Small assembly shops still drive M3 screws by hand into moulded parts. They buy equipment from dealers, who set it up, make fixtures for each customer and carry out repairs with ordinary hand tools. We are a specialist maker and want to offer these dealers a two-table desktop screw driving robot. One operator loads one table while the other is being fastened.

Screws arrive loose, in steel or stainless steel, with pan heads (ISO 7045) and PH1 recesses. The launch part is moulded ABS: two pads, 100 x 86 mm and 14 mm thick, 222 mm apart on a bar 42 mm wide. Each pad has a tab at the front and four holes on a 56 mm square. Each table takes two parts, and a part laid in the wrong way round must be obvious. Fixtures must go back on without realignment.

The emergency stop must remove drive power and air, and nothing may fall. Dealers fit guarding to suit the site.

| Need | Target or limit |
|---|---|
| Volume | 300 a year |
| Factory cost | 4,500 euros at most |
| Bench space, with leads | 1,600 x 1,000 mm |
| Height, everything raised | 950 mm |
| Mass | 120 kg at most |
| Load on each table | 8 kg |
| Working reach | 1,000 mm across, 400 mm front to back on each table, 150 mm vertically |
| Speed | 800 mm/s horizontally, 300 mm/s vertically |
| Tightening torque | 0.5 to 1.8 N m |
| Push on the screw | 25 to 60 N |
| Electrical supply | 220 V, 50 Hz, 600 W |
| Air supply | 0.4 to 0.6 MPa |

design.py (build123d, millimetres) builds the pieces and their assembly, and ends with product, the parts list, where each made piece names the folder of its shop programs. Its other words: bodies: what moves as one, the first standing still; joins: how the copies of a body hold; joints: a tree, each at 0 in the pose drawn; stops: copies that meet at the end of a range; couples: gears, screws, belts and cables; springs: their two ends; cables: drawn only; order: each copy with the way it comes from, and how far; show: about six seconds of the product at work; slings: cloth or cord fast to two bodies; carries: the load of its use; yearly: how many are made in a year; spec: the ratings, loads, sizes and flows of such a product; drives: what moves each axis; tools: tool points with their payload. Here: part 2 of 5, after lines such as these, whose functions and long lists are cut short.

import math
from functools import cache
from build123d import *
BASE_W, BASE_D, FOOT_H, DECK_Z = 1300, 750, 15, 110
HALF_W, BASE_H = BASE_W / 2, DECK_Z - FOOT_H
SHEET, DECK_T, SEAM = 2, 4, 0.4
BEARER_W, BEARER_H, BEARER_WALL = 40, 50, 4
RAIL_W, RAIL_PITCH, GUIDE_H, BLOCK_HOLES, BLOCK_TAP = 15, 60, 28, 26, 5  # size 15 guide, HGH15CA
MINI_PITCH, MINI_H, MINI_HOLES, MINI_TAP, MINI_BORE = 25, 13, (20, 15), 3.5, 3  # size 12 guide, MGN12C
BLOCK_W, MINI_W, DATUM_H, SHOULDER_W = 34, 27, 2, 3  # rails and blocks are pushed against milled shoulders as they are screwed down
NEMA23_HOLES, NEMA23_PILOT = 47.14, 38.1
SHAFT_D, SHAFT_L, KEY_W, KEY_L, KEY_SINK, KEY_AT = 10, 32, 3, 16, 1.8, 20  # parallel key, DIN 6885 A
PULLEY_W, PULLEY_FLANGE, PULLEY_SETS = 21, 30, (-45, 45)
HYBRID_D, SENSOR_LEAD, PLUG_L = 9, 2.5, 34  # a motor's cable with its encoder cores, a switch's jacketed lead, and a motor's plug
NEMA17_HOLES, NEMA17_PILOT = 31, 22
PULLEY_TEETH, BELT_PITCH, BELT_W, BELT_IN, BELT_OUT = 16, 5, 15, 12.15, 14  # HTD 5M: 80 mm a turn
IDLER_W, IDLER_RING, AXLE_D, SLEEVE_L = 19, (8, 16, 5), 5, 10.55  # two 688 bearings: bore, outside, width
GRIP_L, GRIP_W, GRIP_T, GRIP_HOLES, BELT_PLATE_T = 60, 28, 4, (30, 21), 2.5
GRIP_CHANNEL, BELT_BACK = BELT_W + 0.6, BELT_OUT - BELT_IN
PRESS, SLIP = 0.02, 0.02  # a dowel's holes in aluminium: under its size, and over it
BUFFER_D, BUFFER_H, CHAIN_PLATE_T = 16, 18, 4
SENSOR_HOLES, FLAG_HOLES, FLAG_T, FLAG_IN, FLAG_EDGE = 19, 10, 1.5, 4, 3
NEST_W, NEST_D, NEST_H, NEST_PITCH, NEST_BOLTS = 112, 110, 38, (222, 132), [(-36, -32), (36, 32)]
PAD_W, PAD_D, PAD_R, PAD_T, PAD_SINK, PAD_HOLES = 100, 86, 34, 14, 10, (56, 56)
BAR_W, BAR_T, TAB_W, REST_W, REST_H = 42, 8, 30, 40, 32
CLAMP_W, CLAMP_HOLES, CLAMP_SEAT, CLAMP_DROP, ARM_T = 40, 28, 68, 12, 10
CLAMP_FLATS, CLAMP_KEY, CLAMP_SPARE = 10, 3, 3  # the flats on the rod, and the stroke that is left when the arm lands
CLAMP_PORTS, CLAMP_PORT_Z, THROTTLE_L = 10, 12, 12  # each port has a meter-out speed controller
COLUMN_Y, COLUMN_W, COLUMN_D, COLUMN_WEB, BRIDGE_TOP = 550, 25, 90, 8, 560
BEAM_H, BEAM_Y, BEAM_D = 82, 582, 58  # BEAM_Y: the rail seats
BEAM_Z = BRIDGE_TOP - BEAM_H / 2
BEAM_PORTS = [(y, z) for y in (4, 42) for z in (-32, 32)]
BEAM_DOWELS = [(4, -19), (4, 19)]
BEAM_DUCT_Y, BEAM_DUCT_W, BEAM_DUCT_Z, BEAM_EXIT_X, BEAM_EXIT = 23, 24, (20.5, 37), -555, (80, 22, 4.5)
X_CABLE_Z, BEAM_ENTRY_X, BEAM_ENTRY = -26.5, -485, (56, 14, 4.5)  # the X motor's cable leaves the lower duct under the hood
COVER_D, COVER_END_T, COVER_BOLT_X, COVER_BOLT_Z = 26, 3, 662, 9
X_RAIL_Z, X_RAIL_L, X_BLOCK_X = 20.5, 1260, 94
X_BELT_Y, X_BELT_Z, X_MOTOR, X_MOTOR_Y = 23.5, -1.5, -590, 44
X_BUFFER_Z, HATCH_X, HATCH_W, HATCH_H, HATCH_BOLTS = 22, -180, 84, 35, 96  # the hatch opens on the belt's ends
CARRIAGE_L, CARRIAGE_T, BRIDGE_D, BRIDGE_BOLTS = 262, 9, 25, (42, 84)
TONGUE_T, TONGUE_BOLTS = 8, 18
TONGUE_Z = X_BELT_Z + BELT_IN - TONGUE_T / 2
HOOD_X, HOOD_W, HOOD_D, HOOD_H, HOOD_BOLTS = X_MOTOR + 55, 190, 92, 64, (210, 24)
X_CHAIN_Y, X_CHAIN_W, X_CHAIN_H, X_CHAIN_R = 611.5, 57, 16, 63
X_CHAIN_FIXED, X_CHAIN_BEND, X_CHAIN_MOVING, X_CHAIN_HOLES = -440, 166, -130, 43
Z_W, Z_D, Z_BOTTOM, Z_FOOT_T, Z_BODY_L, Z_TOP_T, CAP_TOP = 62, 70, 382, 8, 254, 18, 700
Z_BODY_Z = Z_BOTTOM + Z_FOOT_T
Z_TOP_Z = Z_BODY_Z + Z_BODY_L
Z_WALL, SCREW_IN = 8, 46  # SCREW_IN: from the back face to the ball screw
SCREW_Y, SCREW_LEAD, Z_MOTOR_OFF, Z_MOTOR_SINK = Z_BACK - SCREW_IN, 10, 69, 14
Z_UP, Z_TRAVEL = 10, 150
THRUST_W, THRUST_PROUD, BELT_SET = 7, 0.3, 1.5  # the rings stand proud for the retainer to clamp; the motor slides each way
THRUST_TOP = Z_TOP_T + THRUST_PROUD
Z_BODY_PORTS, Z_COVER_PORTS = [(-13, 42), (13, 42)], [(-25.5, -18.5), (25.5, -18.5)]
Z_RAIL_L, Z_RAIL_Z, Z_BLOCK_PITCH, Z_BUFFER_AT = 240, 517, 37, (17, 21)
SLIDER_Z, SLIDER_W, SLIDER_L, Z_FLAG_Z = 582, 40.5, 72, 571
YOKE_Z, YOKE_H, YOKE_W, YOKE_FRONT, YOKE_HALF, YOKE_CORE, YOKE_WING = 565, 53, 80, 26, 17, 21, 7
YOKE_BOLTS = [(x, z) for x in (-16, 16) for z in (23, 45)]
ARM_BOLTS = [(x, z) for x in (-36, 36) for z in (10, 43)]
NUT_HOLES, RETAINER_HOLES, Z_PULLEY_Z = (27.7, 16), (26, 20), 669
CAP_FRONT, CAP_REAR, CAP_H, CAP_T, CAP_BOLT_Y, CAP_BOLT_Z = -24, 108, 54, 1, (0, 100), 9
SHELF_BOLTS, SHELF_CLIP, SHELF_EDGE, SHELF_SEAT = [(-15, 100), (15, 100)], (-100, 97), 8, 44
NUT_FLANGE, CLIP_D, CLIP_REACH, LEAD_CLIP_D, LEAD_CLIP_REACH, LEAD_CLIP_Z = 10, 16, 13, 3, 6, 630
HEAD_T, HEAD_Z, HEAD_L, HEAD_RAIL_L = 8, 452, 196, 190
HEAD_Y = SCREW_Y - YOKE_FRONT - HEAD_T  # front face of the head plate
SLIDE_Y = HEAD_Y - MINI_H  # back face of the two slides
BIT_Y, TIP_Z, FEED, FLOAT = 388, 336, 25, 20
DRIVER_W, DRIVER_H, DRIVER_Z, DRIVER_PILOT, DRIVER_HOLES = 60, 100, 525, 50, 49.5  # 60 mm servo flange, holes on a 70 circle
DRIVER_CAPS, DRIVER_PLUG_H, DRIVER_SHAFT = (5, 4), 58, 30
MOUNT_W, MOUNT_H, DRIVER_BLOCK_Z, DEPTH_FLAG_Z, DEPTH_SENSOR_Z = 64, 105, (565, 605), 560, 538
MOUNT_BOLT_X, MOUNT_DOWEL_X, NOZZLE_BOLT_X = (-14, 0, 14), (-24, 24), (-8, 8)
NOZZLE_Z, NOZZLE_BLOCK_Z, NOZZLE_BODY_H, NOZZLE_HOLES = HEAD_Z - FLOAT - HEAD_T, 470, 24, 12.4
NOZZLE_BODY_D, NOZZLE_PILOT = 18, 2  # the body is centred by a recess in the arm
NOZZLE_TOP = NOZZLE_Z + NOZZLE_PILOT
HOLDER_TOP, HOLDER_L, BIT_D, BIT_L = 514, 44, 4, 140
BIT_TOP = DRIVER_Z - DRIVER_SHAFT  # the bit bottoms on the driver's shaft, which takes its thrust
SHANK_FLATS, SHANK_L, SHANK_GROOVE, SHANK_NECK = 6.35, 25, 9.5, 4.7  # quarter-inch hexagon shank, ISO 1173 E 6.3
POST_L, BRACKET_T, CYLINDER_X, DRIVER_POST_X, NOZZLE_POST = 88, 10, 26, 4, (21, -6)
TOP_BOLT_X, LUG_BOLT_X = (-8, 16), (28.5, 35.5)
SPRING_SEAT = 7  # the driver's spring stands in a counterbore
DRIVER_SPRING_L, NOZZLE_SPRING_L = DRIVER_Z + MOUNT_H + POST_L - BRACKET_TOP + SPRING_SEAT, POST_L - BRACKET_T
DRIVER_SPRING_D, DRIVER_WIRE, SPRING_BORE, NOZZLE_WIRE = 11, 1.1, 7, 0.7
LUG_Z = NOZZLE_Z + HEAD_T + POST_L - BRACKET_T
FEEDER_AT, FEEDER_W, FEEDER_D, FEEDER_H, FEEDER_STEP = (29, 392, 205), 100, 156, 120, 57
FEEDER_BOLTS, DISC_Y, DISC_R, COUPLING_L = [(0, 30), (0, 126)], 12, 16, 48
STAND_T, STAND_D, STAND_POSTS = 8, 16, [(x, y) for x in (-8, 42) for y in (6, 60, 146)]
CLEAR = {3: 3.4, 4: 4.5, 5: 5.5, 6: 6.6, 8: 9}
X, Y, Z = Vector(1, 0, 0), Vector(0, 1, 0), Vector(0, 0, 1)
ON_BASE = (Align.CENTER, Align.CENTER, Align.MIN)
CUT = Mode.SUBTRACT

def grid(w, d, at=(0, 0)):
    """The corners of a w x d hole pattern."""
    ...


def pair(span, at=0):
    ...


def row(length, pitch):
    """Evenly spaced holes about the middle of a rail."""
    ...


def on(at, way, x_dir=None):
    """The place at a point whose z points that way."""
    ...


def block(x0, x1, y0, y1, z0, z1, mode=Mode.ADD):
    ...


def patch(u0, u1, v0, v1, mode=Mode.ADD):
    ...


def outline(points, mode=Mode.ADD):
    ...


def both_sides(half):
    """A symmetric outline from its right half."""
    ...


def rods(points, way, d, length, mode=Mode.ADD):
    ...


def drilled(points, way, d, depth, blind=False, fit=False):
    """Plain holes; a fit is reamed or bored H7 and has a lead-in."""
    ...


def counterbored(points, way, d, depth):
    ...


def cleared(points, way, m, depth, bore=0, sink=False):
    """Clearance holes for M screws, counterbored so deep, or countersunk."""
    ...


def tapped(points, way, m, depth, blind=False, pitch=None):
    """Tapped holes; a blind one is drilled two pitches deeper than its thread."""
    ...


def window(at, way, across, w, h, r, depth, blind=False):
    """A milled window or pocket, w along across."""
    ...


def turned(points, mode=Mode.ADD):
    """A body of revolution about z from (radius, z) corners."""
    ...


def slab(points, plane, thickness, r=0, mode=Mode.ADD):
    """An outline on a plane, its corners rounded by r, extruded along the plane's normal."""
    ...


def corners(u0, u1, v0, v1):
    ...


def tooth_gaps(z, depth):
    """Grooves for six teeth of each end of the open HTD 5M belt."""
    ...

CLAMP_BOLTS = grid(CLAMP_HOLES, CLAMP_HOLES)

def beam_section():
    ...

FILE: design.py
def make_beam():
    """Origin: the middle, in the plane of the rail seats."""
    with BuildPart() as p:
        extrude(beam_section(), HALF_W, both=True)
        block(*pair(BASE_W), -DATUM_H, 0, *pair(2 * X_RAIL_Z + RAIL_W), CUT)  # each rail's shoulder is milled with its seat
        tapped([(x, 0, z) for z in pair(2 * X_RAIL_Z) for x in row(X_RAIL_L, RAIL_PITCH)], Y, 4, 8, blind=True)
        window((X_MOTOR, BEAM_D, X_BELT_Z), -Y, X, 60, 60, 4.5, BEAM_D - X_MOTOR_Y, blind=True)
        drilled([(X_MOTOR, X_MOTOR_Y, X_BELT_Z)], -Y, NEMA23_PILOT, 5.5, blind=True, fit=True)  # NEMA 23
        tapped([(x, X_MOTOR_Y, z) for x, z in grid(NEMA23_HOLES, NEMA23_HOLES, (X_MOTOR, X_BELT_Z))], -Y, 4, 6.2, blind=True)
        tapped([(x, BEAM_D, z) for x, z in grid(*HOOD_BOLTS, (HOOD_X, X_BELT_Z))], -Y, 3, 4)
        window((BEAM_EXIT_X, BEAM_DUCT_Y, BEAM_H / 2), -Z, X, *BEAM_EXIT, 4)
        window((BEAM_ENTRY_X, BEAM_D, -sum(BEAM_DUCT_Z) / 2), -Y, X, *BEAM_ENTRY, BEAM_D - BEAM_DUCT_Y - BEAM_DUCT_W / 2)
        window((HATCH_X, BEAM_D, 0), -Y, X, HATCH_W, HATCH_H, 6.5, 19.5)
        tapped([(x, BEAM_D, 0) for x in pair(HATCH_BOLTS, HATCH_X)], -Y, 3, 4)
        for x in pair(GRIP_HOLES[0], HATCH_X):  # a key reaches the belt plate's screws from below
            window((x, X_BELT_Y, -BEAM_H / 2), Z, X, 10, 28, 4.5, 23.5)
        tapped([(X_CHAIN_FIXED, y, BEAM_H / 2) for y in pair(X_CHAIN_HOLES, X_CHAIN_Y - BEAM_Y)], -Z, 3, 8, blind=True)
        for hand in (-1, 1):
            tapped([(hand * HALF_W, y, z) for y, z in BEAM_PORTS], X * -hand, 8, 19, blind=True)
            drilled([(hand * HALF_W, y, z) for y, z in BEAM_DOWELS], X * -hand, 4 - PRESS, 9, blind=True, fit=True)
    return p.part


COVER_OUTSIDE = [(14, -COVER_D), (30, -19), (34.5, -12.5), (34.5, -8)]  # height, and distance ahead of the columns; 3 clear of the carriage
COVER_INSIDE = [(13.5, 2.5 - COVER_D), (28.4, -17), (32, -11.7), (32, -8)]
ACROSS_BEAM = Plane(origin=(0, 0, 0), x_dir=(0, 0, -1), z_dir=(1, 0, 0))


def beam_cover_section():
    with BuildSketch(ACROSS_BEAM, mode=Mode.PRIVATE) as s:
        outline(both_sides(COVER_OUTSIDE + COVER_INSIDE[::-1]))
        fillet(s.vertices(), 0.5)
    return s.sketch


def make_beam_cover():
    with BuildPart() as p:
        extrude(beam_cover_section(), HALF_W + COLUMN_W - COVER_END_T - SEAM, both=True)
        cleared([(x, -COVER_D, z) for x, z in grid(2 * COVER_BOLT_X, 2 * COVER_BOLT_Z)], Y, 4, 2.5)
    return p.part


def make_cover_end():
    """Plugs the beam cover and stands it off the column, flush with which it takes the buffers. Origin: the column's inner front edge."""
    with BuildPart() as p:
        slab(both_sides([(13, 2.5 - COVER_D), (28, -16.5), (31.5, -11.5), (31.5, 0)]), ACROSS_BEAM, COLUMN_W - COVER_END_T)
        slab(both_sides([*COVER_OUTSIDE[:3], (39, 0)]), ACROSS_BEAM.offset(COLUMN_W - COVER_END_T), COVER_END_T)
        cleared([(COVER_BOLT_X - HALF_W, 0, z) for z in pair(2 * COVER_BOLT_Z)], -Y, 4, COVER_D - 2.5)
    return p.part


def make_hatch():
    with BuildPart() as p:
        slab(corners(*pair(HATCH_BOLTS + 12), *pair(HATCH_H + 9)), Plane.XY, SHEET, 3)
        cleared([(x, 0, SHEET) for x in pair(HATCH_BOLTS)], -Z, 3, SHEET)
    return p.part


def make_motor_hood():
    """A hat of 1 mm sheet, open above and below for air. Origin: on the beam's back."""
    half, brim = HOOD_W / 2, HOOD_BOLTS[0] / 2 + 5
    with BuildPart() as p:
        with BuildSketch() as s:
            outline(both_sides([(half - 1, HOOD_D - 1), (half - 1, 0), (brim, 0), (brim, 1), (half, 1), (half, HOOD_D)]))
            for bends, r in (([(half - 1, HOOD_D - 1), (half, 1)], 1), ([(half - 1, 0), (half, HOOD_D)], 2)):
                fillet([v for v in s.vertices() if (round(abs(v.X), 3), round(v.Y, 3)) in bends], r)
        extrude(amount=HOOD_H / 2, both=True)
        cleared([(x, 1, z) for x, z in grid(*HOOD_BOLTS)], -Y, 3, 1)
    return p.part


X_BLOCKS = grid(2 * X_BLOCK_X, 2 * X_RAIL_Z)
X_BLOCK_BOLTS = [hole for at in X_BLOCKS for hole in grid(BLOCK_HOLES, BLOCK_HOLES, at)]


def make_x_carriage():
    """Origin: the middle of the face that lies on the blocks."""
    half = CARRIAGE_L / 2
    with BuildPart() as p:
        with BuildSketch(Plane.XZ) as s:
            outline(both_sides([(28, -47), (36.5, -38.5), (half, -38.5), (half, 38.5), (36.5, 38.5), (28, 47)]))
            fillet(s.vertices().filter_by(lambda v: abs(v.X) < 40), 8)
        extrude(amount=CARRIAGE_T)
        slab(corners(*pair(2 * X_BLOCK_X + 42), BLOCK_W / 2 - X_RAIL_Z, 2), Plane.XZ.offset(-DATUM_H), DATUM_H, 1)  # shoulder for the lower blocks
        for end in (-1, 1):
            tapped([(end * half, -CARRIAGE_T / 2, z) for z in pair(2 * X_BUFFER_Z)], X * -end, 4, 8, blind=True)
        cleared([(x, -CARRIAGE_T, z) for x, z in X_BLOCK_BOLTS + [(x, TONGUE_Z) for x in pair(TONGUE_BOLTS)]], Y, 4, CARRIAGE_T, bore=3.5)
        tapped([(x, -CARRIAGE_T, z) for x, z in grid(*BRIDGE_BOLTS)], Y, 5, CARRIAGE_T)
        tapped([(FLAG_EDGE - half, -CARRIAGE_T, z) for z in pair(FLAG_HOLES)], Y, 3, CARRIAGE_T)
    return p.part


def make_belt_tongue():
    """Reaches through the beam's slit to the belt. Origin: under the belt's middle."""
    root = -GUIDE_H - X_BELT_Y
    with BuildPart() as p:
        slab(corners(*pair(GRIP_L), root, GRIP_W / 2), Plane.XY.offset(-TONGUE_T), TONGUE_T + BELT_BACK, 1)
        block(*pair(GRIP_L), root, -GRIP_W / 2, 0, BELT_BACK, CUT)
        block(*pair(GRIP_L), *pair(GRIP_CHANNEL), 0, BELT_BACK, CUT)
        tooth_gaps(BELT_BACK, BELT_BACK + 2.2)
        cleared([(x, y, -TONGUE_T) for x, y in grid(*GRIP_HOLES)], Z, 3, TONGUE_T + BELT_BACK, bore=3.5)
        tapped([(x, root, -TONGUE_T / 2) for x in pair(TONGUE_BOLTS)], Y, 4, 9, blind=True)
    return p.part


def make_belt_plate():
    """Goes in through the hatch once the belt's ends lie in the tongue, and draws down on its ledges."""
    with BuildPart() as p:
        slab(corners(*pair(GRIP_L), *pair(GRIP_W)), Plane.XY, BELT_PLATE_T, 2)
        tapped([(x, y, BELT_PLATE_T) for x, y in grid(*GRIP_HOLES)], -Z, 3, BELT_PLATE_T)
    return p.part


def make_x_bridge():
    """Passes over or under the beam cover, from the carriage to the Z body."""
    with BuildPart() as p:
        slab(corners(-28, 28, -5, 5), Plane.XZ, BRIDGE_D, 1)
        cleared([(x, -BRIDGE_D, 0) for x in pair(BRIDGE_BOLTS[0])], Y, 5, BRIDGE_D)
    return p.part


# ================================================================ Z axis; origins lie on the ball screw's axis
Z_SEAT = SCREW_IN - Z_WALL
Z_SENSOR_X, Z_LEAD_X, Z_LEAD_Z = -(SLIDER_W + FLAG_T) / 2, -23.5, 610


def z_body_section():
    half = Z_W / 2
    with BuildSketch(mode=Mode.PRIVATE) as s:
        outline(both_sides([(half - 3, Z_SEAT), (half - 3, 1), (half, 1), (half, 20), (half - 0.8, 21), (half, 22), (half, SCREW_IN)]))
        fillet(s.vertices(), 0.4)
    return s.sketch


def make_z_body():
    with BuildPart() as p:
        extrude(z_body_section(), Z_BODY_L, dir=Z)
        tapped([(0, Z_SEAT, Z_RAIL_Z - Z_BODY_Z + z) for z in row(Z_RAIL_L, MINI_PITCH)], Y, 3, Z_WALL)
        tapped([(Z_SENSOR_X, Z_SEAT, z) for z in pair(SENSOR_HOLES, Z_FLAG_Z + Z_UP - Z_BODY_Z)], Y, 3, Z_WALL)
        drilled([(Z_LEAD_X, Z_SEAT, Z_LEAD_Z - Z_BODY_Z)], Y, 6, Z_WALL)  # for the home switch's lead
        cleared([(x, Z_SEAT, z) for x, z in grid(*BRIDGE_BOLTS, (0, BEAM_Z - Z_BODY_Z))], Y, 5, Z_WALL, bore=5)
        for z, way in ((0, Z), (Z_BODY_L, -Z)):
            tapped([(x, y, z) for x, y in Z_BODY_PORTS], way, 4, 10, blind=True)
    return p.part


def z_cover_section():
    half, front = Z_W / 2, SCREW_IN - Z_D
    with BuildSketch(mode=Mode.PRIVATE) as s:
        outline(both_sides([(half - 1.5, front), (half, front + 1.5), (half, -8), (half - 3, -8), (half - 3, -15), (22, -15), (22, front + 3)]))
        fillet(s.vertices(), 0.5)
    return s.sketch


def make_z_cover():
    with BuildPart() as p:
        extrude(z_cover_section(), Z_BODY_L, dir=Z)
        for z, way in ((0, Z), (Z_BODY_L, -Z)):
            tapped([(x, y, z) for x, y in Z_COVER_PORTS], way, 3, 9, blind=True)
    return p.part


def make_z_foot():
    with BuildPart() as p:
        slab(corners(*pair(Z_W), SCREW_IN - Z_D, SCREW_IN), Plane.XY, Z_FOOT_T, 2)
        drilled([(0, 0, Z_FOOT_T)], -Z, 12, Z_FOOT_T)
        drilled([(0, 0, Z_FOOT_T)], -Z, 15, 6, blind=True, fit=True)  # the 696 bearing floats in it
        tapped([(*Z_BUFFER_AT, Z_FOOT_T)], -Z, 4, Z_FOOT_T)
        cleared([(x, y, Z_FOOT_T) for x, y in Z_BODY_PORTS], -Z, 4, Z_FOOT_T)
        cleared([(x, y, Z_FOOT_T) for x, y in Z_COVER_PORTS], -Z, 3, Z_FOOT_T)
    return p.part


def make_z_top():
    """Carries the screw's fixed bearings and the motor, which hangs behind the housing."""
    half, deck_t = Z_W / 2 - CAP_T, Z_TOP_T - Z_MOTOR_SINK
    with BuildPart() as p:
        slab(corners(-half, half, CAP_FRONT + CAP_T + 0.3, CAP_REAR - CAP_T - 0.3), Plane.XY, Z_TOP_T, 2)
        window((0, Z_MOTOR_OFF, 0), Z, X, 46, 46, 6.5, Z_MOTOR_SINK, blind=True)
        drilled([(0, 0, Z_TOP_T)], -Z, 18, Z_TOP_T)
        drilled([(0, 0, Z_TOP_T)], -Z, 22, 2 * THRUST_W - THRUST_PROUD, blind=True, fit=True)  # two 708 bearings
        window((0, Z_MOTOR_OFF, Z_TOP_T), -Z, X, NEMA17_PILOT + 0.2, NEMA17_PILOT + 2 * BELT_SET, NEMA17_PILOT / 2, deck_t)  # NEMA 17
        for x, y in grid(NEMA17_HOLES, NEMA17_HOLES, (0, Z_MOTOR_OFF)):
            window((x, y, Z_TOP_T), -Z, X, CLEAR[3], CLEAR[3] + 2 * BELT_SET, 1.6, deck_t)
        cleared([(x, y, Z_TOP_T) for x, y in Z_BODY_PORTS], -Z, 4, Z_TOP_T)
        cleared([(x, y, Z_TOP_T) for x, y in Z_COVER_PORTS], -Z, 3, Z_TOP_T)
        tapped([(x, y, Z_TOP_T) for x, y in grid(*RETAINER_HOLES)], -Z, 3, 8, blind=True)
        tapped([(x, y, 0) for x, y in (Z_BUFFER_AT, *SHELF_BOLTS)], Z, 4, 8, blind=True)
        for hand in (-1, 1):
            tapped([(hand * half, y, CAP_BOLT_Z) for y in CAP_BOLT_Y], X * -hand, 3, 8, blind=True)
    return p.part


def make_bearing_retainer():
    with BuildPart() as p:
        slab(corners(-18, 18, -15, 15), Plane.XY, SHEET, 3)
        drilled([(0, 0, SHEET)], -Z, 18, SHEET)
        cleared([(x, y, SHEET) for x, y in grid(*RETAINER_HOLES)], -Z, 3, SHEET)
    return p.part


CAP_RELIEF = 2.5  # the flaps end this far from each corner


def make_z_cap():
    """A folded box. Origin on its top face."""
    half = Z_W / 2
    with BuildPart() as p:
        block(-half, half, CAP_FRONT, CAP_REAR, -CAP_H, 0)
        fillet(p.edges().group_by(Axis.Z)[-1], 2 * CAP_T)
        with BuildPart(mode=CUT) as room:
            block(CAP_T - half, half - CAP_T, CAP_FRONT + CAP_T, CAP_REAR - CAP_T, -CAP_H, -CAP_T)
            fillet(room.edges().group_by(Axis.Z)[-1], CAP_T)
        with Locations(*[(x, y, -CAP_H) for x in (-half, half) for y in (CAP_FRONT, CAP_REAR)]):
            Box(2 * CAP_RELIEF, 2 * CAP_RELIEF, CAP_H, align=ON_BASE, mode=CUT)  # open corners
        rods([(-half, y, Z_TOP_Z + CAP_BOLT_Z - CAP_TOP) for y in CAP_BOLT_Y], X, CLEAR[3], Z_W, CUT)
    return p.part


def make_chain_shelf():
    """Reaches out to the left from under the Z top. Origin between the screws of the chain's moving end."""
    clip, *bolts = [Vector(x - X_CHAIN_MOVING, y + SCREW_Y - X_CHAIN_Y, CHAIN_PLATE_T) for x, y in (SHELF_CLIP, *SHELF_BOLTS)]
    (left, right), (front, root), tip = pair(SHELF_SEAT), pair(2 * SHELF_EDGE, bolts[1].Y), bolts[1].X + SHELF_EDGE
    with BuildPart() as p:
        slab([(left, front), (tip, front), (tip, root), (right, X_CHAIN_W / 2), (left, X_CHAIN_W / 2)], Plane.XY, CHAIN_PLATE_T, 3)
        cleared(bolts, -Z, 4, CHAIN_PLATE_T)
        tapped([clip, *[(0, y, CHAIN_PLATE_T) for y in pair(X_CHAIN_HOLES)]], -Z, 3, CHAIN_PLATE_T)
    return p.part


Z_BLOCK_BOLTS = [hole for z in pair(Z_BLOCK_PITCH) for hole in grid(*MINI_HOLES, (0, z))]


def make_z_slider():
    """Origin: the middle of the face that lies on the blocks."""
    with BuildPart() as p:
        slab(corners(*pair(SLIDER_W), *pair(SLIDER_L)), Plane.XZ, HEAD_T, 1)
        cleared([(x, -HEAD_T, z) for x, z in Z_BLOCK_BOLTS], Y, 3, HEAD_T, bore=MINI_BORE)
        tapped([(x, -HEAD_T, YOKE_Z + z - SLIDER_Z) for x, z in YOKE_BOLTS], Y, 4, HEAD_T)
        tapped([(-SLIDER_W / 2, -FLAG_IN, z) for z in pair(FLAG_HOLES, Z_FLAG_Z - SLIDER_Z)], X, 3, 5.5, blind=True)
    return p.part


def make_z_yoke():
    """Holds the ball nut; its wings leave the housing through the side slots."""
    half = YOKE_W / 2
    with BuildPart() as p:
        slab(both_sides([(YOKE_CORE, -YOKE_HALF), (YOKE_CORE, -YOKE_WING), (half - HEAD_T, -YOKE_WING), (half - HEAD_T, -YOKE_FRONT), (half, -YOKE_FRONT),
                         (half, 0), (YOKE_CORE, 0), (YOKE_CORE, YOKE_HALF)]), Plane.XY, YOKE_H)
        drilled([(0, 0, 0)], Z, 24, YOKE_H, fit=True)
        tapped([(x, y, 0) for x, y in grid(*NUT_HOLES)], Z, 4, 10, blind=True)
        cleared([(x, -YOKE_HALF, z) for x, z in YOKE_BOLTS], Y, 4, 2 * YOKE_HALF, bore=6)
        tapped([(x, -YOKE_FRONT, z) for x, z in ARM_BOLTS], Y, 4, 10, blind=True)
    return p.part


# ================================================================ Head
DEPTH_SENSOR_X = -(MOUNT_W + FLAG_T) / 2
SLIDE_MID = SLIDE_Y - HEAD_T / 2


def make_head_plate():
    """Origin: the middle of the front face's lower edge."""
    half = YOKE_W / 2
    with BuildPart() as p:
        slab(both_sides([(16, 0), (half, 14), (half, HEAD_L)]), Plane.XZ.offset(-HEAD_T), HEAD_T, 2)
        tapped([(0, 0, HEAD_RAIL_L / 2 + z) for z in row(HEAD_RAIL_L, MINI_PITCH)], Y, 3, HEAD_T)
        tapped([(DEPTH_SENSOR_X, 0, z - HEAD_Z) for z in (*pair(SENSOR_HOLES, DEPTH_SENSOR_Z), LEAD_CLIP_Z)], Y, 3, HEAD_T)
        tapped([(x, 0, LUG_Z + BRACKET_T / 2 - HEAD_Z) for x in LUG_BOLT_X], Y, 3, HEAD_T)
        cleared([(x, 0, YOKE_Z + z - HEAD_Z) for x, z in ARM_BOLTS], Y, 4, HEAD_T)
        tapped([(x, HEAD_T / 2, HEAD_L) for x in TOP_BOLT_X], -Z, 4, 10, blind=True)
    return p.part


def make_cylinder_bracket():
    """Origin: the head plate's upper front edge."""
    with BuildPart() as p:
        slab(corners(-14, 37, -26, HEAD_T), Plane.XY, BRACKET_T, 2)
        cleared([(x, HEAD_T / 2, BRACKET_T) for x in TOP_BOLT_X], -Z, 4, BRACKET_T)
        drilled([(DRIVER_POST_X, SLIDE_MID - HEAD_Y, BRACKET_T)], -Z, 6.4, BRACKET_T)
        counterbored([(DRIVER_POST_X, SLIDE_MID - HEAD_Y, BRACKET_T)], -Z, DRIVER_SPRING_D + 0.5, SPRING_SEAT)
        tapped([(CYLINDER_X, SLIDE_MID - HEAD_Y, BRACKET_T)], -Z, 10, BRACKET_T, pitch=1)
    return p.part


def make_float_lug():
    """Origin on the post's axis, on the face that the spring bears on."""
    x, y = NOZZLE_POST
    with BuildPart() as p:
        slab(corners(-6, YOKE_W / 2 - x, 0, BRACKET_T), Plane.XZ.offset(y), -2 * y, 0.5)
        drilled([(0, 0, BRACKET_T)], -Z, 6.4, BRACKET_T)
        cleared([(at - x, y, BRACKET_T / 2) for at in LUG_BOLT_X], Y, 3, -2 * y, bore=3)
    return p.part


DRIVER_BLOCK_BOLTS = [hole for z in DRIVER_BLOCK_Z for hole in grid(*MINI_HOLES, (0, z))]
NOZZLE_BLOCK_BOLTS = grid(*MINI_HOLES, (0, NOZZLE_BLOCK_Z))


def make_driver_slide():
    """Origin: the middle of the back face's lower edge."""
    with BuildPart() as p:
        slab(corners(*pair(MOUNT_W), 0, MOUNT_H), Plane.XZ, HEAD_T, 1)
        block(-MINI_W / 2 - SHOULDER_W, -MINI_W / 2, 0, DATUM_H, 0, MOUNT_H)  # shoulder for the blocks
        cleared([(x, -HEAD_T, z - DRIVER_Z) for x, z in DRIVER_BLOCK_BOLTS], Y, 3, HEAD_T, bore=MINI_BORE)
        tapped([(x, -HEAD_T / 2, 0) for x in MOUNT_BOLT_X], Z, 4, 10, blind=True)
        drilled([(x, -HEAD_T / 2, 0) for x in MOUNT_DOWEL_X], Z, 3 - PRESS, 7, blind=True, fit=True)
        for x, m in ((DRIVER_POST_X, 4), (CYLINDER_X, 5)):
            tapped([(x, -HEAD_T / 2, MOUNT_H)], -Z, m, 10, blind=True)
        tapped([(-MOUNT_W / 2, -FLAG_IN, z) for z in pair(FLAG_HOLES, DEPTH_FLAG_Z - DRIVER_Z)], X, 3, 6, blind=True)
    return p.part


def make_driver_shelf():
    """Origin on the bit's axis, on its underside."""
    with BuildPart() as p:
        slab(corners(*pair(MOUNT_W), -MOUNT_W / 2, SLIDE_Y - BIT_Y), Plane.XY, HEAD_T, 3)
        drilled([(0, 0, HEAD_T)], -Z, DRIVER_PILOT, HEAD_T, fit=True)  # 60 mm servo flange
        cleared([(x, y, 0) for x, y in grid(DRIVER_HOLES, DRIVER_HOLES)], Z, 4, HEAD_T, bore=4)
        cleared([(x, SLIDE_MID - BIT_Y, 0) for x in MOUNT_BOLT_X], Z, 4, HEAD_T)
        drilled([(x, SLIDE_MID - BIT_Y, HEAD_T) for x in MOUNT_DOWEL_X], -Z, 3 + SLIP, HEAD_T, fit=True)
    return p.part


def make_nozzle_slide():
    foot = NOZZLE_Z + HEAD_T
    height = NOZZLE_BLOCK_Z + 14 - foot
    with BuildPart() as p:
        block(-15, 15, -HEAD_T, 0, 0, height)
        block(-15, -MINI_W / 2, 0, DATUM_H, 0, height)  # shoulder for the block
        cleared([(x, -HEAD_T, z - foot) for x, z in NOZZLE_BLOCK_BOLTS], Y, 3, HEAD_T, bore=MINI_BORE)
        tapped([(x, -HEAD_T / 2, 0) for x in NOZZLE_BOLT_X], Z, 4, 10, blind=True)
    return p.part


def make_nozzle_arm():
    """Origin on the bit's axis, on its underside. Its tail meets the rail's end at full float."""
    tail = HEAD_Y - BIT_Y - 1
    with BuildPart() as p:
        with BuildSketch() as s:
            outline([(-11, -11), (11, -11), (15, 29), (27, 40), (27, tail), (-15, tail), (-15, 29)])
            fillet(s.vertices().filter_by(lambda v: v.Y < 30), 8)
        extrude(amount=HEAD_T)
        drilled([(0, 0, HEAD_T)], -Z, 7.5, HEAD_T)  # the bit's shank passes at a change
        drilled([(0, 0, 0)], Z, NOZZLE_BODY_D, NOZZLE_PILOT, blind=True, fit=True)
        cleared([(0, y, HEAD_T) for y in pair(NOZZLE_HOLES)], -Z, 3, HEAD_T)
        cleared([(x, SLIDE_MID - BIT_Y, HEAD_T) for x in NOZZLE_BOLT_X], -Z, 4, HEAD_T)
        tapped([(NOZZLE_POST[0], HEAD_Y + NOZZLE_POST[1] - BIT_Y, HEAD_T)], -Z, 4, HEAD_T)
    return p.part


POST_END = [(3, 0), (1.5, 0), (1.5, 1.3), (2, 1.3), (2, 7.5), (1.5, 8), (0, 8)]  # an M4 stud with its relief


def make_float_post():
    with BuildPart() as p:
        turned([*[(r, -z) for r, z in reversed(POST_END)], *[(r, POST_L + z) for r, z in POST_END]])
    return p.part


def make_driver_spring():
    """Carries the driver's weight, and lifts the bit when the air is off: 19 N as it stands, 33 N at full feed."""
    with BuildPart() as p:
        turned(corners(DRIVER_SPRING_D / 2 - DRIVER_WIRE, DRIVER_SPRING_D / 2, 0, DRIVER_SPRING_L))
    return p.part


def make_nozzle_spring():
    with BuildPart() as p:
        turned(corners(SPRING_BORE / 2, SPRING_BORE / 2 + NOZZLE_WIRE, 0, NOZZLE_SPRING_L))
    return p.part


HOLDER_OUTSIDE = [(10.5, 0), (11, -0.5), (11, -18), (5.5, -34), (5.5, 0.5 - HOLDER_L), (5, -HOLDER_L)]
HOLDER_BORE, HOLDER_HEX, HOLDER_HEX_L, HOLDER_RELIEF = HOLDER_TOP - BIT_TOP, 6.4, 18, 7.5  # socket to ISO 1173 F 6.3
HOLDER_SET_Z, BIT_SET_Z = -8, -HOLDER_BORE - SHANK_GROOVE
HOLDER_INSIDE = [(7.5, 0), (7, -0.5), (7, -HOLDER_BORE)]  # takes the 14 mm shaft of a 60 mm servo


def make_bit_holder():
    """Origin: its top face. The hexagon drives the bit; one set screw bears on the shaft's flat, the other keeps the bit by its groove."""
    relief = HOLDER_HEX_L - HOLDER_L
    with BuildPart() as p:
        turned([*HOLDER_OUTSIDE, (0, -HOLDER_L), (0, relief), (HOLDER_RELIEF / 2, relief), (HOLDER_RELIEF / 2, -HOLDER_BORE), *reversed(HOLDER_INSIDE)])
        socket(relief, HOLDER_HEX, HOLDER_HEX_L)
        tapped([(0, 11, HOLDER_SET_Z)], -Y, 4, 5)
        tapped([(0, 8, BIT_SET_Z)], -Y, 3, 5)
    return p.part


BUSH_D, BUSH_H, NOZZLE_BORE, NOZZLE_THREAD = 6, 4, 5, 12
PORT_Z, PORT_FACE, PORT_FLAT = -8, 7.4, 11  # the flat that the fitting's gasket seals on
NOZZLE_BODY_R = (NOZZLE_BODY_D - 0.04) / 2
NOZZLE_BODY_OUTSIDE = [(NOZZLE_BODY_R - 0.5, 0), (NOZZLE_BODY_R, -0.5), (NOZZLE_BODY_R, 3 - NOZZLE_BODY_H), (NOZZLE_BODY_R - 3, -NOZZLE_BODY_H)]


def make_nozzle_body():
    """Origin: its top face. The bush there guides the bit, and its narrow gap keeps the vacuum. The nozzle screws in below, M8 x 1."""
    low, seat = -NOZZLE_BODY_H, (BUSH_D - PRESS) / 2
    with BuildPart() as p:
        turned([(seat + 0.3, 0), *NOZZLE_BODY_OUTSIDE, (4, low), (4, low + NOZZLE_THREAD), (3.5, low + NOZZLE_THREAD), (3.5, low + NOZZLE_THREAD + 2),
                (NOZZLE_BORE / 2, low + NOZZLE_THREAD + 2), (NOZZLE_BORE / 2, -BUSH_H), (seat, -BUSH_H), (seat, -0.3)])
        block(-NOZZLE_BODY_D, -PORT_FACE, *pair(NOZZLE_BODY_D), *pair(PORT_FLAT, PORT_Z), CUT)
        tapped([(0, y, 0) for y in pair(NOZZLE_HOLES)], -Z, 3, 7, blind=True)
        tapped([(-PORT_FACE, 0, PORT_Z)], X, 5, 5.7)  # vacuum port
    return p.part


NOZZLE_L = NOZZLE_TOP - NOZZLE_BODY_H - TIP_Z
HEAD_SEAT_D, HEAD_SEAT_H = 5.8, 2.4  # takes the pan head of an M3 screw, ISO 7045
NOZZLE_OUTSIDE = [(3.4, 10), (4, 9.4), (4, 1.6), (3.3, 1.6), (3.3, 0), (5, 0), (5, -5), (3.8, -7), (3.8, -NOZZLE_L)]


def make_nozzle():
    """Origin: its shoulder."""
    with BuildPart() as p:
        turned([(NOZZLE_BORE / 2, NOZZLE_OUTSIDE[0][1]), *NOZZLE_OUTSIDE, (HEAD_SEAT_D / 2, -NOZZLE_L), (HEAD_SEAT_D / 2, HEAD_SEAT_H - NOZZLE_L), (NOZZLE_BORE / 2, HEAD_SEAT_H - NOZZLE_L)])
    return p.part


# ================================================================ Presenter stand
STAND_H = FEEDER_AT[2] - STAND_T - DECK_Z


def make_stand_plate():
    """Origin: under the middle of the presenter's front edge."""
    with BuildPart() as p:
        slab(corners(-80, 52, -14, FEEDER_D + 4), Plane.XY.offset(-STAND_T), STAND_T, 4)
        cleared([(x, y, 0) for x, y in STAND_POSTS], -Z, 5, STAND_T, sink=True)
        for x, y in FEEDER_BOLTS:  # slots to set the pick-up point on the bit's line, 3 each way
            window((x, y, 0), -Z, X, CLEAR[4], CLEAR[4] + 6, 2.2, STAND_T)
    return p.part


def make_stand_post():
    with BuildPart() as p:
        Cylinder(STAND_D / 2, STAND_H, align=ON_BASE)
        chamfer(p.edges().filter_by(GeomType.CIRCLE), 0.5)
        for z, way in ((0, Z), (STAND_H, -Z)):
            tapped([(0, 0, z)], way, 5, 12, blind=True)
    return p.part


# ================================================================ Standard parts
def socket(z, across, depth):
    with BuildSketch(Plane.XY.offset(z), mode=Mode.PRIVATE) as s:
        RegularPolygon(across / 2, 6, major_radius=False)
    extrude(s.sketch, -depth, mode=CUT)


def hexagon(z, across, height):
    with BuildSketch(Plane.XY.offset(z), mode=Mode.PRIVATE) as s:
        RegularPolygon(across / 2, 6, major_radius=False)
    extrude(s.sketch, height)


@cache
def make_screw(standard, m, length):
    r = m / 2
    shank = [(0, -length), (0.77 * r, -length), (r, 0.12 * m - length)]
    with BuildPart() as p:
        if standard == "ISO4762":
            head = {3: 5.5, 4: 7, 5: 8.5, 6: 10, 8: 13}[m] / 2
            turned([*shank, (r, 0), (head, 0), (head, 0.9 * m), (0.9 * head, m), (0, m)])
            socket(m, {3: 2.5, 4: 3, 5: 4, 6: 5, 8: 6}[m], 0.55 * m)
        elif standard == "ISO7380":
            turned([*shank, (r, 0), (0.95 * m, 0), (0.95 * m, 0.1 * m), (0.8 * m, 0.33 * m), (0.42 * m, 0.55 * m), (0, 0.55 * m)])
            socket(0.55 * m, {3: 2, 4: 2.5, 5: 3}[m], 0.35 * m)
        elif standard == "ISO10642":
            turned([*shank, (r, -0.62 * m), (1.12 * m, 0), (0, 0)])
            socket(0, {3: 2, 4: 2.5, 5: 3}[m], 0.4 * m)
        else:
            turned([*shank, (r, 0), (0, 0)])
            socket(0, r, 0.39 * min(length, 5))
    return p.part


@cache
def make_ring(bore, outside, height):
    """A washer, a bearing's ring, or the room that a spring takes."""
    with BuildPart() as p:
        turned(corners(bore / 2, outside / 2, 0, height))
    return p.part


def make_nut(m, across, height, insert=0):
    with BuildPart() as p:
        hexagon(0, across, height)
        if insert:
            rods([(0, 0, height)], Z, across - 0.6, insert)
        rods([(0, 0, 0)], Z, m, height + insert, CUT)
    return p.part


def make_dowel(d, length):
    with BuildPart() as p:
        Cylinder(d / 2, length, align=ON_BASE)
        chamfer(p.edges().filter_by(GeomType.CIRCLE), d / 10)
    return p.part


def make_clinch_nut():
    with BuildPart() as p:
        turned([(2, -0.9), (2.7, -0.9), (2.7, 0), (3.95, 0), (3.95, 2), (2, 2)])
    return p.part


def make_earth_stud():
    with BuildPart() as p:
        turned([(0, 0), (2, 0), (2, 11.5), (1.5, 12), (0, 12)])
    return p.part


def make_oval_grommet(w, h, r, wall):
    with BuildPart() as p:
        for grow, low, height, mode in ((0, 0, wall, Mode.ADD), (0.8, -1, 1, Mode.ADD), (0.8, wall, 1, Mode.ADD), (-1.2, -1, wall + 2, CUT)):
            slab(corners(*pair(w + 2 * grow), *pair(h + 2 * grow)), Plane.XY.offset(low), height, r + grow, mode)
    return p.part


def make_duct_bush():
    """A split rubber block in the mouth of the lower duct: it keeps the X motor's cable off the edge."""
    with BuildPart() as p:
        slab(corners(*pair(BEAM_DUCT_W, BEAM_DUCT_Y), *[-z for z in BEAM_DUCT_Z]), Plane.YZ, 12, 0.5)
        rods([(0, BEAM_DUCT_Y, X_CABLE_Z - 1.5)], X, HYBRID_D + 3, 12, CUT)
    return p.part


def make_cable_clip(d, reach):
    """A P-clip on a face at z = 0; its loop lies along x, toward +y of the screw."""
    with BuildPart() as p:
        block(-5, 5, -5, reach, 0, 1)
        rods([(-5, reach, d / 2 + 1)], X, d + 2, 10)
        rods([(-5, reach, d / 2 + 1)], X, d, 10, CUT)
        rods([(0, 0, 0)], Z, CLEAR[3], 1, CUT)
    return p.part


def make_pillar():
    with BuildPart() as p:
        hexagon(0, 8, BEARER_H)
        rods([(0, 0, 0)], -Z, 4, 8)
        rods([(0, 0, BEARER_H)], -Z, 4, 10, CUT)
    return p.part


def make_grommet(hole, wall):
    """Lines a hole in a wall that lies from z = 0 up."""
    r = hole / 2
    with BuildPart() as p:
        turned([(r - 1.2, -1), (r + 0.8, -1), (r + 0.8, 0), (r, 0), (r, wall), (r + 0.8, wall), (r + 0.8, wall + 1), (r - 1.2, wall + 1)])
    return p.part


def make_foot():
    with BuildPart() as p:
        turned([(0, -FOOT_H), (17, -FOOT_H), (20, 0), (4, 0), (4, 8), (0, 8)])
    return p.part


def make_buffer(d, height):
    """On an M4 stud."""
    with BuildPart() as p:
        turned([(0, -6), (2, -6), (2, 0), (d / 2, 0), (d / 2, height), (0, height)])
    return p.part


def make_key():
    """Lies along z on the xz plane."""
    with BuildPart() as p:
        with BuildSketch(Plane.XZ):
            SlotOverall(KEY_L, KEY_W, rotation=90)
        extrude(amount=KEY_W)
    return p.part


# ================================================================ Bought units: guides and drives
def make_rail(length):
    """Size 15, along x, standing on z = 0."""
    with BuildPart() as p:
        slab(both_sides([(7.5, 0), (7.5, 4.5), (5.5, 6.5), (5.5, 9), (7.5, 11), (7.5, 14), (6.5, 15)]), Plane.YZ.offset(-length / 2), length)
        cleared([(x, 0, 15) for x in row(length, RAIL_PITCH)], -Z, 4, 15, bore=5.3)
    return p.part


@cache
def make_block():
    with BuildPart() as p:
        block(-19.7, 19.7, -17, 17, 4.3, GUIDE_H)
        block(-28, 28, -16.5, 16.5, 4.6, GUIDE_H - 0.6)  # ball returns
        block(-30.7, 30.7, -16, 16, 4.6, GUIDE_H - 2)  # wipers
        slab(both_sides([(7.55, 0), (7.55, 4.55), (5.55, 6.55), (5.55, 8.95), (7.55, 10.95), (7.55, 14.05), (6.55, 15.05)]), Plane.YZ.offset(-31), 62, mode=CUT)
        rods([(x, y, GUIDE_H) for x, y in grid(BLOCK_HOLES, BLOCK_HOLES)], -Z, 4, BLOCK_TAP, CUT)
    return p.part


def make_mini_rail(length):
    """Size 12, along x, standing on z = 0."""
    with BuildPart() as p:
        slab(both_sides([(6, 0), (6, 4.5), (5, 5.5), (6, 6.5), (6, 8)]), Plane.YZ.offset(-length / 2), length)
        cleared([(x, 0, 8) for x in row(length, MINI_PITCH)], -Z, 3, 8, bore=4.5)
    return p.part


@cache
def make_mini_block():
    with BuildPart() as p:
        block(-10.85, 10.85, -13.5, 13.5, 3, MINI_H)
        block(-17.35, 17.35, -13, 13, 3.2, MINI_H - 0.5)
        slab(both_sides([(6.05, 0), (6.05, 4.55), (5.1, 5.5), (6.05, 6.45), (6.05, 8.05)]), Plane.YZ.offset(-18), 36, mode=CUT)
        rods([(x, y, MINI_H) for y, x in grid(*MINI_HOLES)], -Z, 3, MINI_TAP, CUT)
    return p.part


STEPPER_SOCKET, Z_SOCKET, KEY_SEAT = on((19, 0, -90), X), on((-21, 0, -82), -X), Pos(0, KEY_SINK - SHAFT_D / 2, KEY_AT)


def motor_plug(place):
    """A keyed round socket, with the cable's plug screwed on."""
    for start, d, length in ((0, 12, 4), (4, 15, 10), (14, 13, PLUG_L - 14)):
        rods([(place * Pos(0, 0, start)).position], place.z_axis.direction, d, length)

def rotor_on_shaft(d, core, inside, out):
    turned([(0, -inside), (d / 2, -inside), (d / 2, out - 0.5), (d / 2 - 0.5, out), (0, out)])
    rods([(0, 0, -10)], -Z, core, inside - 20)


@cache
def make_stepper():
    """NEMA 23 with its encoder; the flange's face lies at z = 0."""
    with BuildPart() as p:
        slab(corners(-28.2, 28.2, -28.2, 28.2), Plane.XY.offset(-80), 80, 4)
        with Locations(*[(x, y, -80) for x, y in grid(56.4, 56.4)]):
            Box(19, 19, 75, align=ON_BASE, mode=CUT)
        slab(corners(-19, 19, -19, 19), Plane.XY.offset(-100), 20, 5)
        rods([(0, 0, 0)], Z, NEMA23_PILOT - 0.05, 1.6)
        rods([(x, y, 0) for x, y in grid(NEMA23_HOLES, NEMA23_HOLES)], -Z, 5.1, 5, CUT)
        rods([(0, 0, 2)], -Z, SHAFT_D + 0.06, 72.05, CUT)
        rods([(0, 0, -9)], -Z, 28.4, 52, CUT)
        motor_plug(STEPPER_SOCKET)
    return p.part


def make_stepper_rotor():
    with BuildPart() as p:
        rotor_on_shaft(SHAFT_D, 28, 70, SHAFT_L)
        add(KEY_SEAT * make_key(), mode=CUT)
    return p.part


@cache
def make_rotor(d, core, inside, out, flat):
    """A motor's rotor on its shaft, with a flat toward +y."""
    with BuildPart() as p:
        rotor_on_shaft(d, core, inside, out)
        block(-d, d, d / 2 - 0.5, d, out - flat, out, CUT)
    return p.part


def make_z_motor():
    """NEMA 17 with brake and encoder."""
    with BuildPart() as p:
        for top, length, corner in ((0, 9, 3), (-9, 34, 5), (-43, 9, 3), (-52, 22, 5), (-74, 16, 3)):
            slab(both_sides([(21 - corner, -21), (21, corner - 21), (21, 21 - corner), (21 - corner, 21)]), Plane.XY.offset(top - length), length)
        rods([(0, 0, 0)], Z, NEMA17_PILOT - 0.05, 2)
        rods([(x, y, 0) for x, y in grid(NEMA17_HOLES, NEMA17_HOLES)], -Z, 3, 5, CUT)
        rods([(0, 0, 2)], -Z, 5.06, 72.05, CUT)
        rods([(0, 0, -9)], -Z, 18.4, 52, CUT)
        motor_plug(Z_SOCKET)
    return p.part


def toothed_wheel(width):
    """HTD 5M, 16 teeth, between two flanges."""
    with BuildSketch(mode=Mode.PRIVATE) as s:
        Circle(BELT_IN)
        with PolarLocations(BELT_IN - 0.5, PULLEY_TEETH):
            Circle(1.6, mode=CUT)
    extrude(s.sketch, 8, both=True)
    rods([(0, 0, 8), (0, 0, -width / 2)], Z, PULLEY_FLANGE, width / 2 - 8)


def make_pulley():
    """The key drives it, and two set screws hold it on the key."""
    with BuildPart() as p:
        toothed_wheel(PULLEY_W)
        Cylinder(SHAFT_D / 2, PULLEY_W, mode=CUT)
        block(*pair(KEY_W), 0, KEY_SINK - KEY_W - SHAFT_D / 2 - 0.2, *pair(PULLEY_W), CUT)
        for angle in PULLEY_SETS:
            rods([(0, 0, 0)], Y.rotate(Axis.Z, angle), 4, PULLEY_FLANGE / 2, CUT)
    return p.part


def make_idler():
    _, seat, width = IDLER_RING
    with BuildPart() as p:
        toothed_wheel(IDLER_W)
        Cylinder(seat / 2 - 1, IDLER_W, mode=CUT)
        for end in (-1, 1):
            rods([(0, 0, end * IDLER_W / 2)], Z * -end, seat - 0.01, width, CUT)  # N7 seats
    return p.part


def make_z_pulley(bore):
    """HTD 3M, 20 teeth, on a hub."""
    with BuildPart() as p:
        with BuildSketch(Plane.XY.offset(7)):
            Circle(9.15)
            with PolarLocations(8.9, 20):
                Circle(0.9, mode=CUT)
        extrude(amount=10)
        rods([(0, 0, 0)], Z, 16, 6)
        rods([(0, 0, 6), (0, 0, 17)], Z, 23, 1)
        rods([(0, 0, 0)], Z, bore, 18, CUT)
        rods([(0, 0, 3)], Y, 3, 9, CUT)
    return p.part


def make_belt(centres, inner, outer, width):  # a plain loop, without teeth and without the ends that meet in a grip
    """From the pulley at the origin along +x."""
    with BuildPart() as p:
        with BuildSketch():
            with Locations((centres / 2, 0)):
                SlotCenterToCenter(centres, 2 * outer)
                SlotCenterToCenter(centres, 2 * inner, mode=CUT)
        extrude(amount=width / 2, both=True)
    return p.part


def make_ball_screw():  # its groove is left out
    """12 x 10 with machined ends. Origin: its lower shoulder."""
    top = Z_BODY_L + THRUST_TOP - 2 * THRUST_W
    with BuildPart() as p:
        turned([(0, -5), (2.5, -5), (3, -4.5), (3, 0), (4, 0), (4, 3), (6, 3), (6, top), (4, top), (4, top + 20.5), (3, top + 20.5), (3, top + 37), (2.5, top + 37.5), (0, top + 37.5)])
        block(-4, 4, 2.5, 4, top + 21, top + 38, CUT)
    return p.part


def make_ball_nut():
    with BuildPart() as p:
        turned([(6.03, -NUT_FLANGE), (20, -NUT_FLANGE), (20, 0), (11.98, 0), (11.98, 29.5), (11.5, 30), (6.03, 30)])
        for hand in (-1, 1):
            block(-20, 20, hand * 15, hand * 21, -NUT_FLANGE, 0, CUT)
        rods([(x, y, 0) for x, y in grid(*NUT_HOLES)], -Z, 4.5, NUT_FLANGE, CUT)
    return p.part


def make_locknut():
    with BuildPart() as p:
        rods([(0, 0, 0)], Z, 12, 2.5)
        hexagon(2.5, 12, 3.5)
        rods([(0, 0, 0)], Z, 8, 6, CUT)
    return p.part


def make_chain(run, radius, end, width, height, pitch, holes, m):
    """A drag chain in the xz plane. Origin: its fixed end's screws. It runs along +x, bends up and comes back to end (x, z of that end's seat)."""
    half, mid = width / 2, height / 2
    centre = Vector(run, mid + radius)
    last = Vector(end[0] + pitch, min(end[1] + mid + 6, mid + 2 * radius + 2))
    back = last - centre
    leave = math.degrees(math.atan2(back.Y, back.X) - math.acos(radius / back.length))
    with BuildLine() as path:
        Line((pitch, mid), (run, mid))
        bend = CenterArc(centre, radius, -90, leave + 90)
        Line(bend @ 1, last)
    line = path.wire()
    count = round(line.length / pitch)
    links = [Location(line @ t, math.degrees(math.atan2((line % t).Y, (line % t).X))) for t in ((k + 0.5) / count for k in range(count))]
    with BuildSketch(Plane.XZ) as cheek:
        SlotArc(line, height - 3)
        patch(-8, pitch, 0, height - 1)
        patch(end[0] - 8, last.X, end[1], last.Y + mid - 1)
    with BuildPart() as link:
        Box(pitch - 4, width, height)
        Box(pitch, width - 7, height - 3, mode=CUT)
    with BuildPart() as p:
        for y in (3.4 - half, half - 1):
            extrude(Pos(0, y, 0) * cheek.sketch, 2.4, dir=-Y)
        with Locations(*[Plane.XZ.location * at * Rot(-90, 0, 0) for at in links]):
            add(link.part)
        split(bisect_by=Plane.XY)  # the first link of the bend lies flat on its bed
        with Locations((0, 0, 1), (end[0], 0, end[1] + 1)):
            Box(16, width - 4, 2)
        with Locations(*[(x - 12, y, z + 1) for x, z in ((0, 0), end) for y in row(width, 7)]):
            Box(8, 4, 2)  # the comb that the cables are tied to
        rods([(x, y, z) for x, z in ((0, 0), end) for y in pair(holes)], Z, CLEAR[m], 2, CUT)
    return p.part


# ================================================================ Bought units: head and tables
def driver_section(inset):
    side = DRIVER_W / 2 - inset
    return both_sides([(side - 4, -side), (side, 4 - side), (side, side - 4), (side - 4, side)])


def make_driver():
    """Servo screwdriver: the motor with its two end caps. Its flange's face lies at z = 0."""
    with BuildPart() as p:
        for low, height, inset in ((0, DRIVER_CAPS[0], 0.6), (0, DRIVER_H, 1), (DRIVER_H - DRIVER_CAPS[1], DRIVER_CAPS[1], 0.6)):
            slab(driver_section(inset), Plane.XY.offset(low), height, 2)
        rods([(0, 0, 0)], -Z, DRIVER_PILOT - 0.05, 3)
        rods([(0, 0, DRIVER_H)], Z, 12, 8)  # its socket
        rods([(x, y, 0) for x, y in grid(DRIVER_HOLES, DRIVER_HOLES)], Z, 4, 10, CUT)
        rods([(0, 0, -3)], Z, 14.06, 63.05, CUT)
        rods([(0, 0, 9)], Z, 26.4, 42, CUT)
    return p.part


def make_driver_case():
    """The sleeve between the end caps."""
    with BuildPart() as p:
        for inset, mode in ((0, Mode.ADD), (1, CUT)):
            slab(driver_section(inset), Plane.XY.offset(DRIVER_CAPS[0]), DRIVER_H - sum(DRIVER_CAPS), 2, mode)
    return p.part


def make_driver_plug():
    """Keyed round plug with its lock ring and long boot."""
    with BuildPart() as p:
        turned([(0, 8), (6, 8), (6, 0), (8.5, 0), (8.5, 9), (7.5, 9), (7.5, 24), (6.5, 26), (5.5, DRIVER_PLUG_H), (0, DRIVER_PLUG_H)])
    return p.part


def make_bit():
    """PH1 on a 4 mm blade. Origin: the end of its shank."""
    with BuildPart() as p:
        hexagon(-BIT_L, SHANK_FLATS, BIT_L)
        groove = [(r, z - SHANK_GROOVE) for r, z in ((4, 2.8), (SHANK_NECK / 2, 1.2), (SHANK_NECK / 2, -1.2), (4, -2.8))]
        turned([(0, 0), (2.8, 0), (4, -1.2), *groove, (4, -SHANK_L), (BIT_D / 2, -SHANK_L - 4), (BIT_D / 2, 3.2 - BIT_L), (0.4, -BIT_L), (0, -BIT_L)], Mode.INTERSECT)
        with Locations(*[(x, y, -BIT_L) for x, y in grid(2.8, 2.8)]):
            Box(2, 2, 5, align=ON_BASE, mode=CUT)
    return p.part


CYLINDER_L, CYLINDER_PORTS = 104, (8, 90)


def make_cylinder():
    """16 mm pen cylinder. Origin: its shoulder."""
    with BuildPart() as p:
        turned([(2.53, -8), (5, -8), (5, 0), (9, 0), (9, 16), (8.5, 16), (8.5, 82), (9, 82), (9, CYLINDER_L), (2.53, CYLINDER_L)])
        rods([(7, 0, z) for z in CYLINDER_PORTS], X, 9.4, 3, CUT)
    return p.part


def make_speed_controller():
    """An elbow with a needle, its lock nut and its knob. Origin on the cylinder's axis."""
    with BuildPart() as p:
        rods([(7, 0, 0)], X, 9, 13)
        for x, d, length in ((20, 7, 2), (22, 3, 4), (26, 6, 3)):
            rods([(x, 0, 0)], X, d, length)
        rods([(15, 0, 0)], Z, 8, 14)
    return p.part


def make_cylinder_rod():
    """Runs right through; the collar on its tail sets the stroke."""
    low, collar = DRIVER_Z + MOUNT_H - HEAD_Z - HEAD_L - BRACKET_T, CYLINDER_L + FEED
    with BuildPart() as p:
        turned([(0, low - 8), (2.5, low - 8), (2.5, low), (4, low), (4, low + 4), (2.5, low + 4), (2.5, collar), (6.5, collar), (6.5, collar + 24),
                (2.5, collar + 24), (2.5, collar + 52), (0, collar + 52)])
        hexagon(collar + 24, 9, 5)
    return p.part


def make_fitting():
    """Push-in fitting, M5 to 6 mm tube."""
    with BuildPart() as p:
        turned([(1.25, -4), (2.5, -4), (2.5, 0), (5, 0), (5, 15), (4, 15), (4, 17), (5.5, 17), (5.5, 19), (3, 19), (3, 6), (1.25, 6)])
    return p.part


SENSOR_PLUG = Pos(13, 4.85, 7)


@cache
def make_sensor():
    """Slotted optical switch; its screws lie along x, and the flag passes in the xz plane."""
    with BuildPart() as p:
        block(-13, 13, -3.5, 3.5, 0, 2.5)
        block(-3.2, 3.2, -6.7, 6.7, 0, 12)
        block(-4, 4, -2.5, 2.5, 3, 12, CUT)
        block(3.2, SENSOR_PLUG.position.X, 3, 6.7, 4, 10)  # its socket with the lead's keyed plug
        rods([(x, 0, 0) for x in pair(SENSOR_HOLES)], Z, 3.4, 3, CUT)
    return p.part


def make_clamp_body():
    with BuildPart() as p:
        slab(corners(*pair(CLAMP_W), *pair(CLAMP_W)), Plane.XY, 48, 4)
        rods([(0, 0, 48)], Z, 22, 1.5)
        rods([(CLAMP_W / 2, y, CLAMP_PORT_Z) for y in pair(CLAMP_PORTS)], X, 8, THROTTLE_L)  # its two speed controllers
        for up, d, length in ((0, 7, 6), (6, 3, 4), (10, 6, 3)):  # their lock nuts, needles and knobs
            rods([((CLAMP_W + THROTTLE_L) / 2, y, CLAMP_PORT_Z + up) for y in pair(CLAMP_PORTS)], Z, d, length)
        rods([(0, 0, 54)], -Z, 12.06, 42, CUT)
        rods([(0, 0, 12 - CLAMP_SPARE)], Z, 25, CLAMP_SPARE + CLAMP_DROP + 8, CUT)
        rods([(x, y, 0) for x, y in CLAMP_BOLTS], Z, 5, 12, CUT)
    return p.part


def make_clamp_rod():
    with BuildPart() as p:
        turned([(0, 12 + CLAMP_DROP), (12.47, 12 + CLAMP_DROP), (12.47, 20 + CLAMP_DROP), (6, 20 + CLAMP_DROP), (6, CLAMP_SEAT), (4, CLAMP_SEAT), (4, CLAMP_SEAT + 20), (0, CLAMP_SEAT + 20)])
        for hand in (-1, 1):
            block(hand * CLAMP_FLATS / 2, hand * 7, -7, 7, CLAMP_SEAT - CLAMP_KEY - 1, CLAMP_SEAT, CUT)
    return p.part


def make_workpiece():
    """Two pads on a bar; each pad takes four screws. Origin: under the pads."""
    pads, bar = pair(NEST_PITCH[0]), REST_H - NEST_H + PAD_SINK
    with BuildPart() as p:
        for x in pads:
            slab(corners(*pair(PAD_W, x), *pair(PAD_D)), Plane.XY, PAD_T, PAD_R)
        fillet(p.edges().group_by(Axis.Z)[-1], 3)
        block(*pads, *pair(BAR_W), bar, bar + BAR_T)
        for x in pads:
            block(*pair(TAB_W, x), -NEST_D / 2, 0, bar + 1, bar + 5)
            with Locations(*[(x + u, 0, PAD_T) for u in (-21, -7, 7, 21)]):
                Box(9, 32, 6, mode=CUT)
            rods([(u, v, PAD_T) for u, v in grid(*PAD_HOLES, (x, 0))], -Z, 2.5, 10, CUT)
    return p.part


# ================================================================ Bought units: presenter, pendant, controls
FEEDER_SIDE = [(0, 0), (FEEDER_D, 0), (FEEDER_D, FEEDER_H), (FEEDER_STEP, FEEDER_H), (FEEDER_STEP, FEEDER_STEP), (0, FEEDER_STEP)]
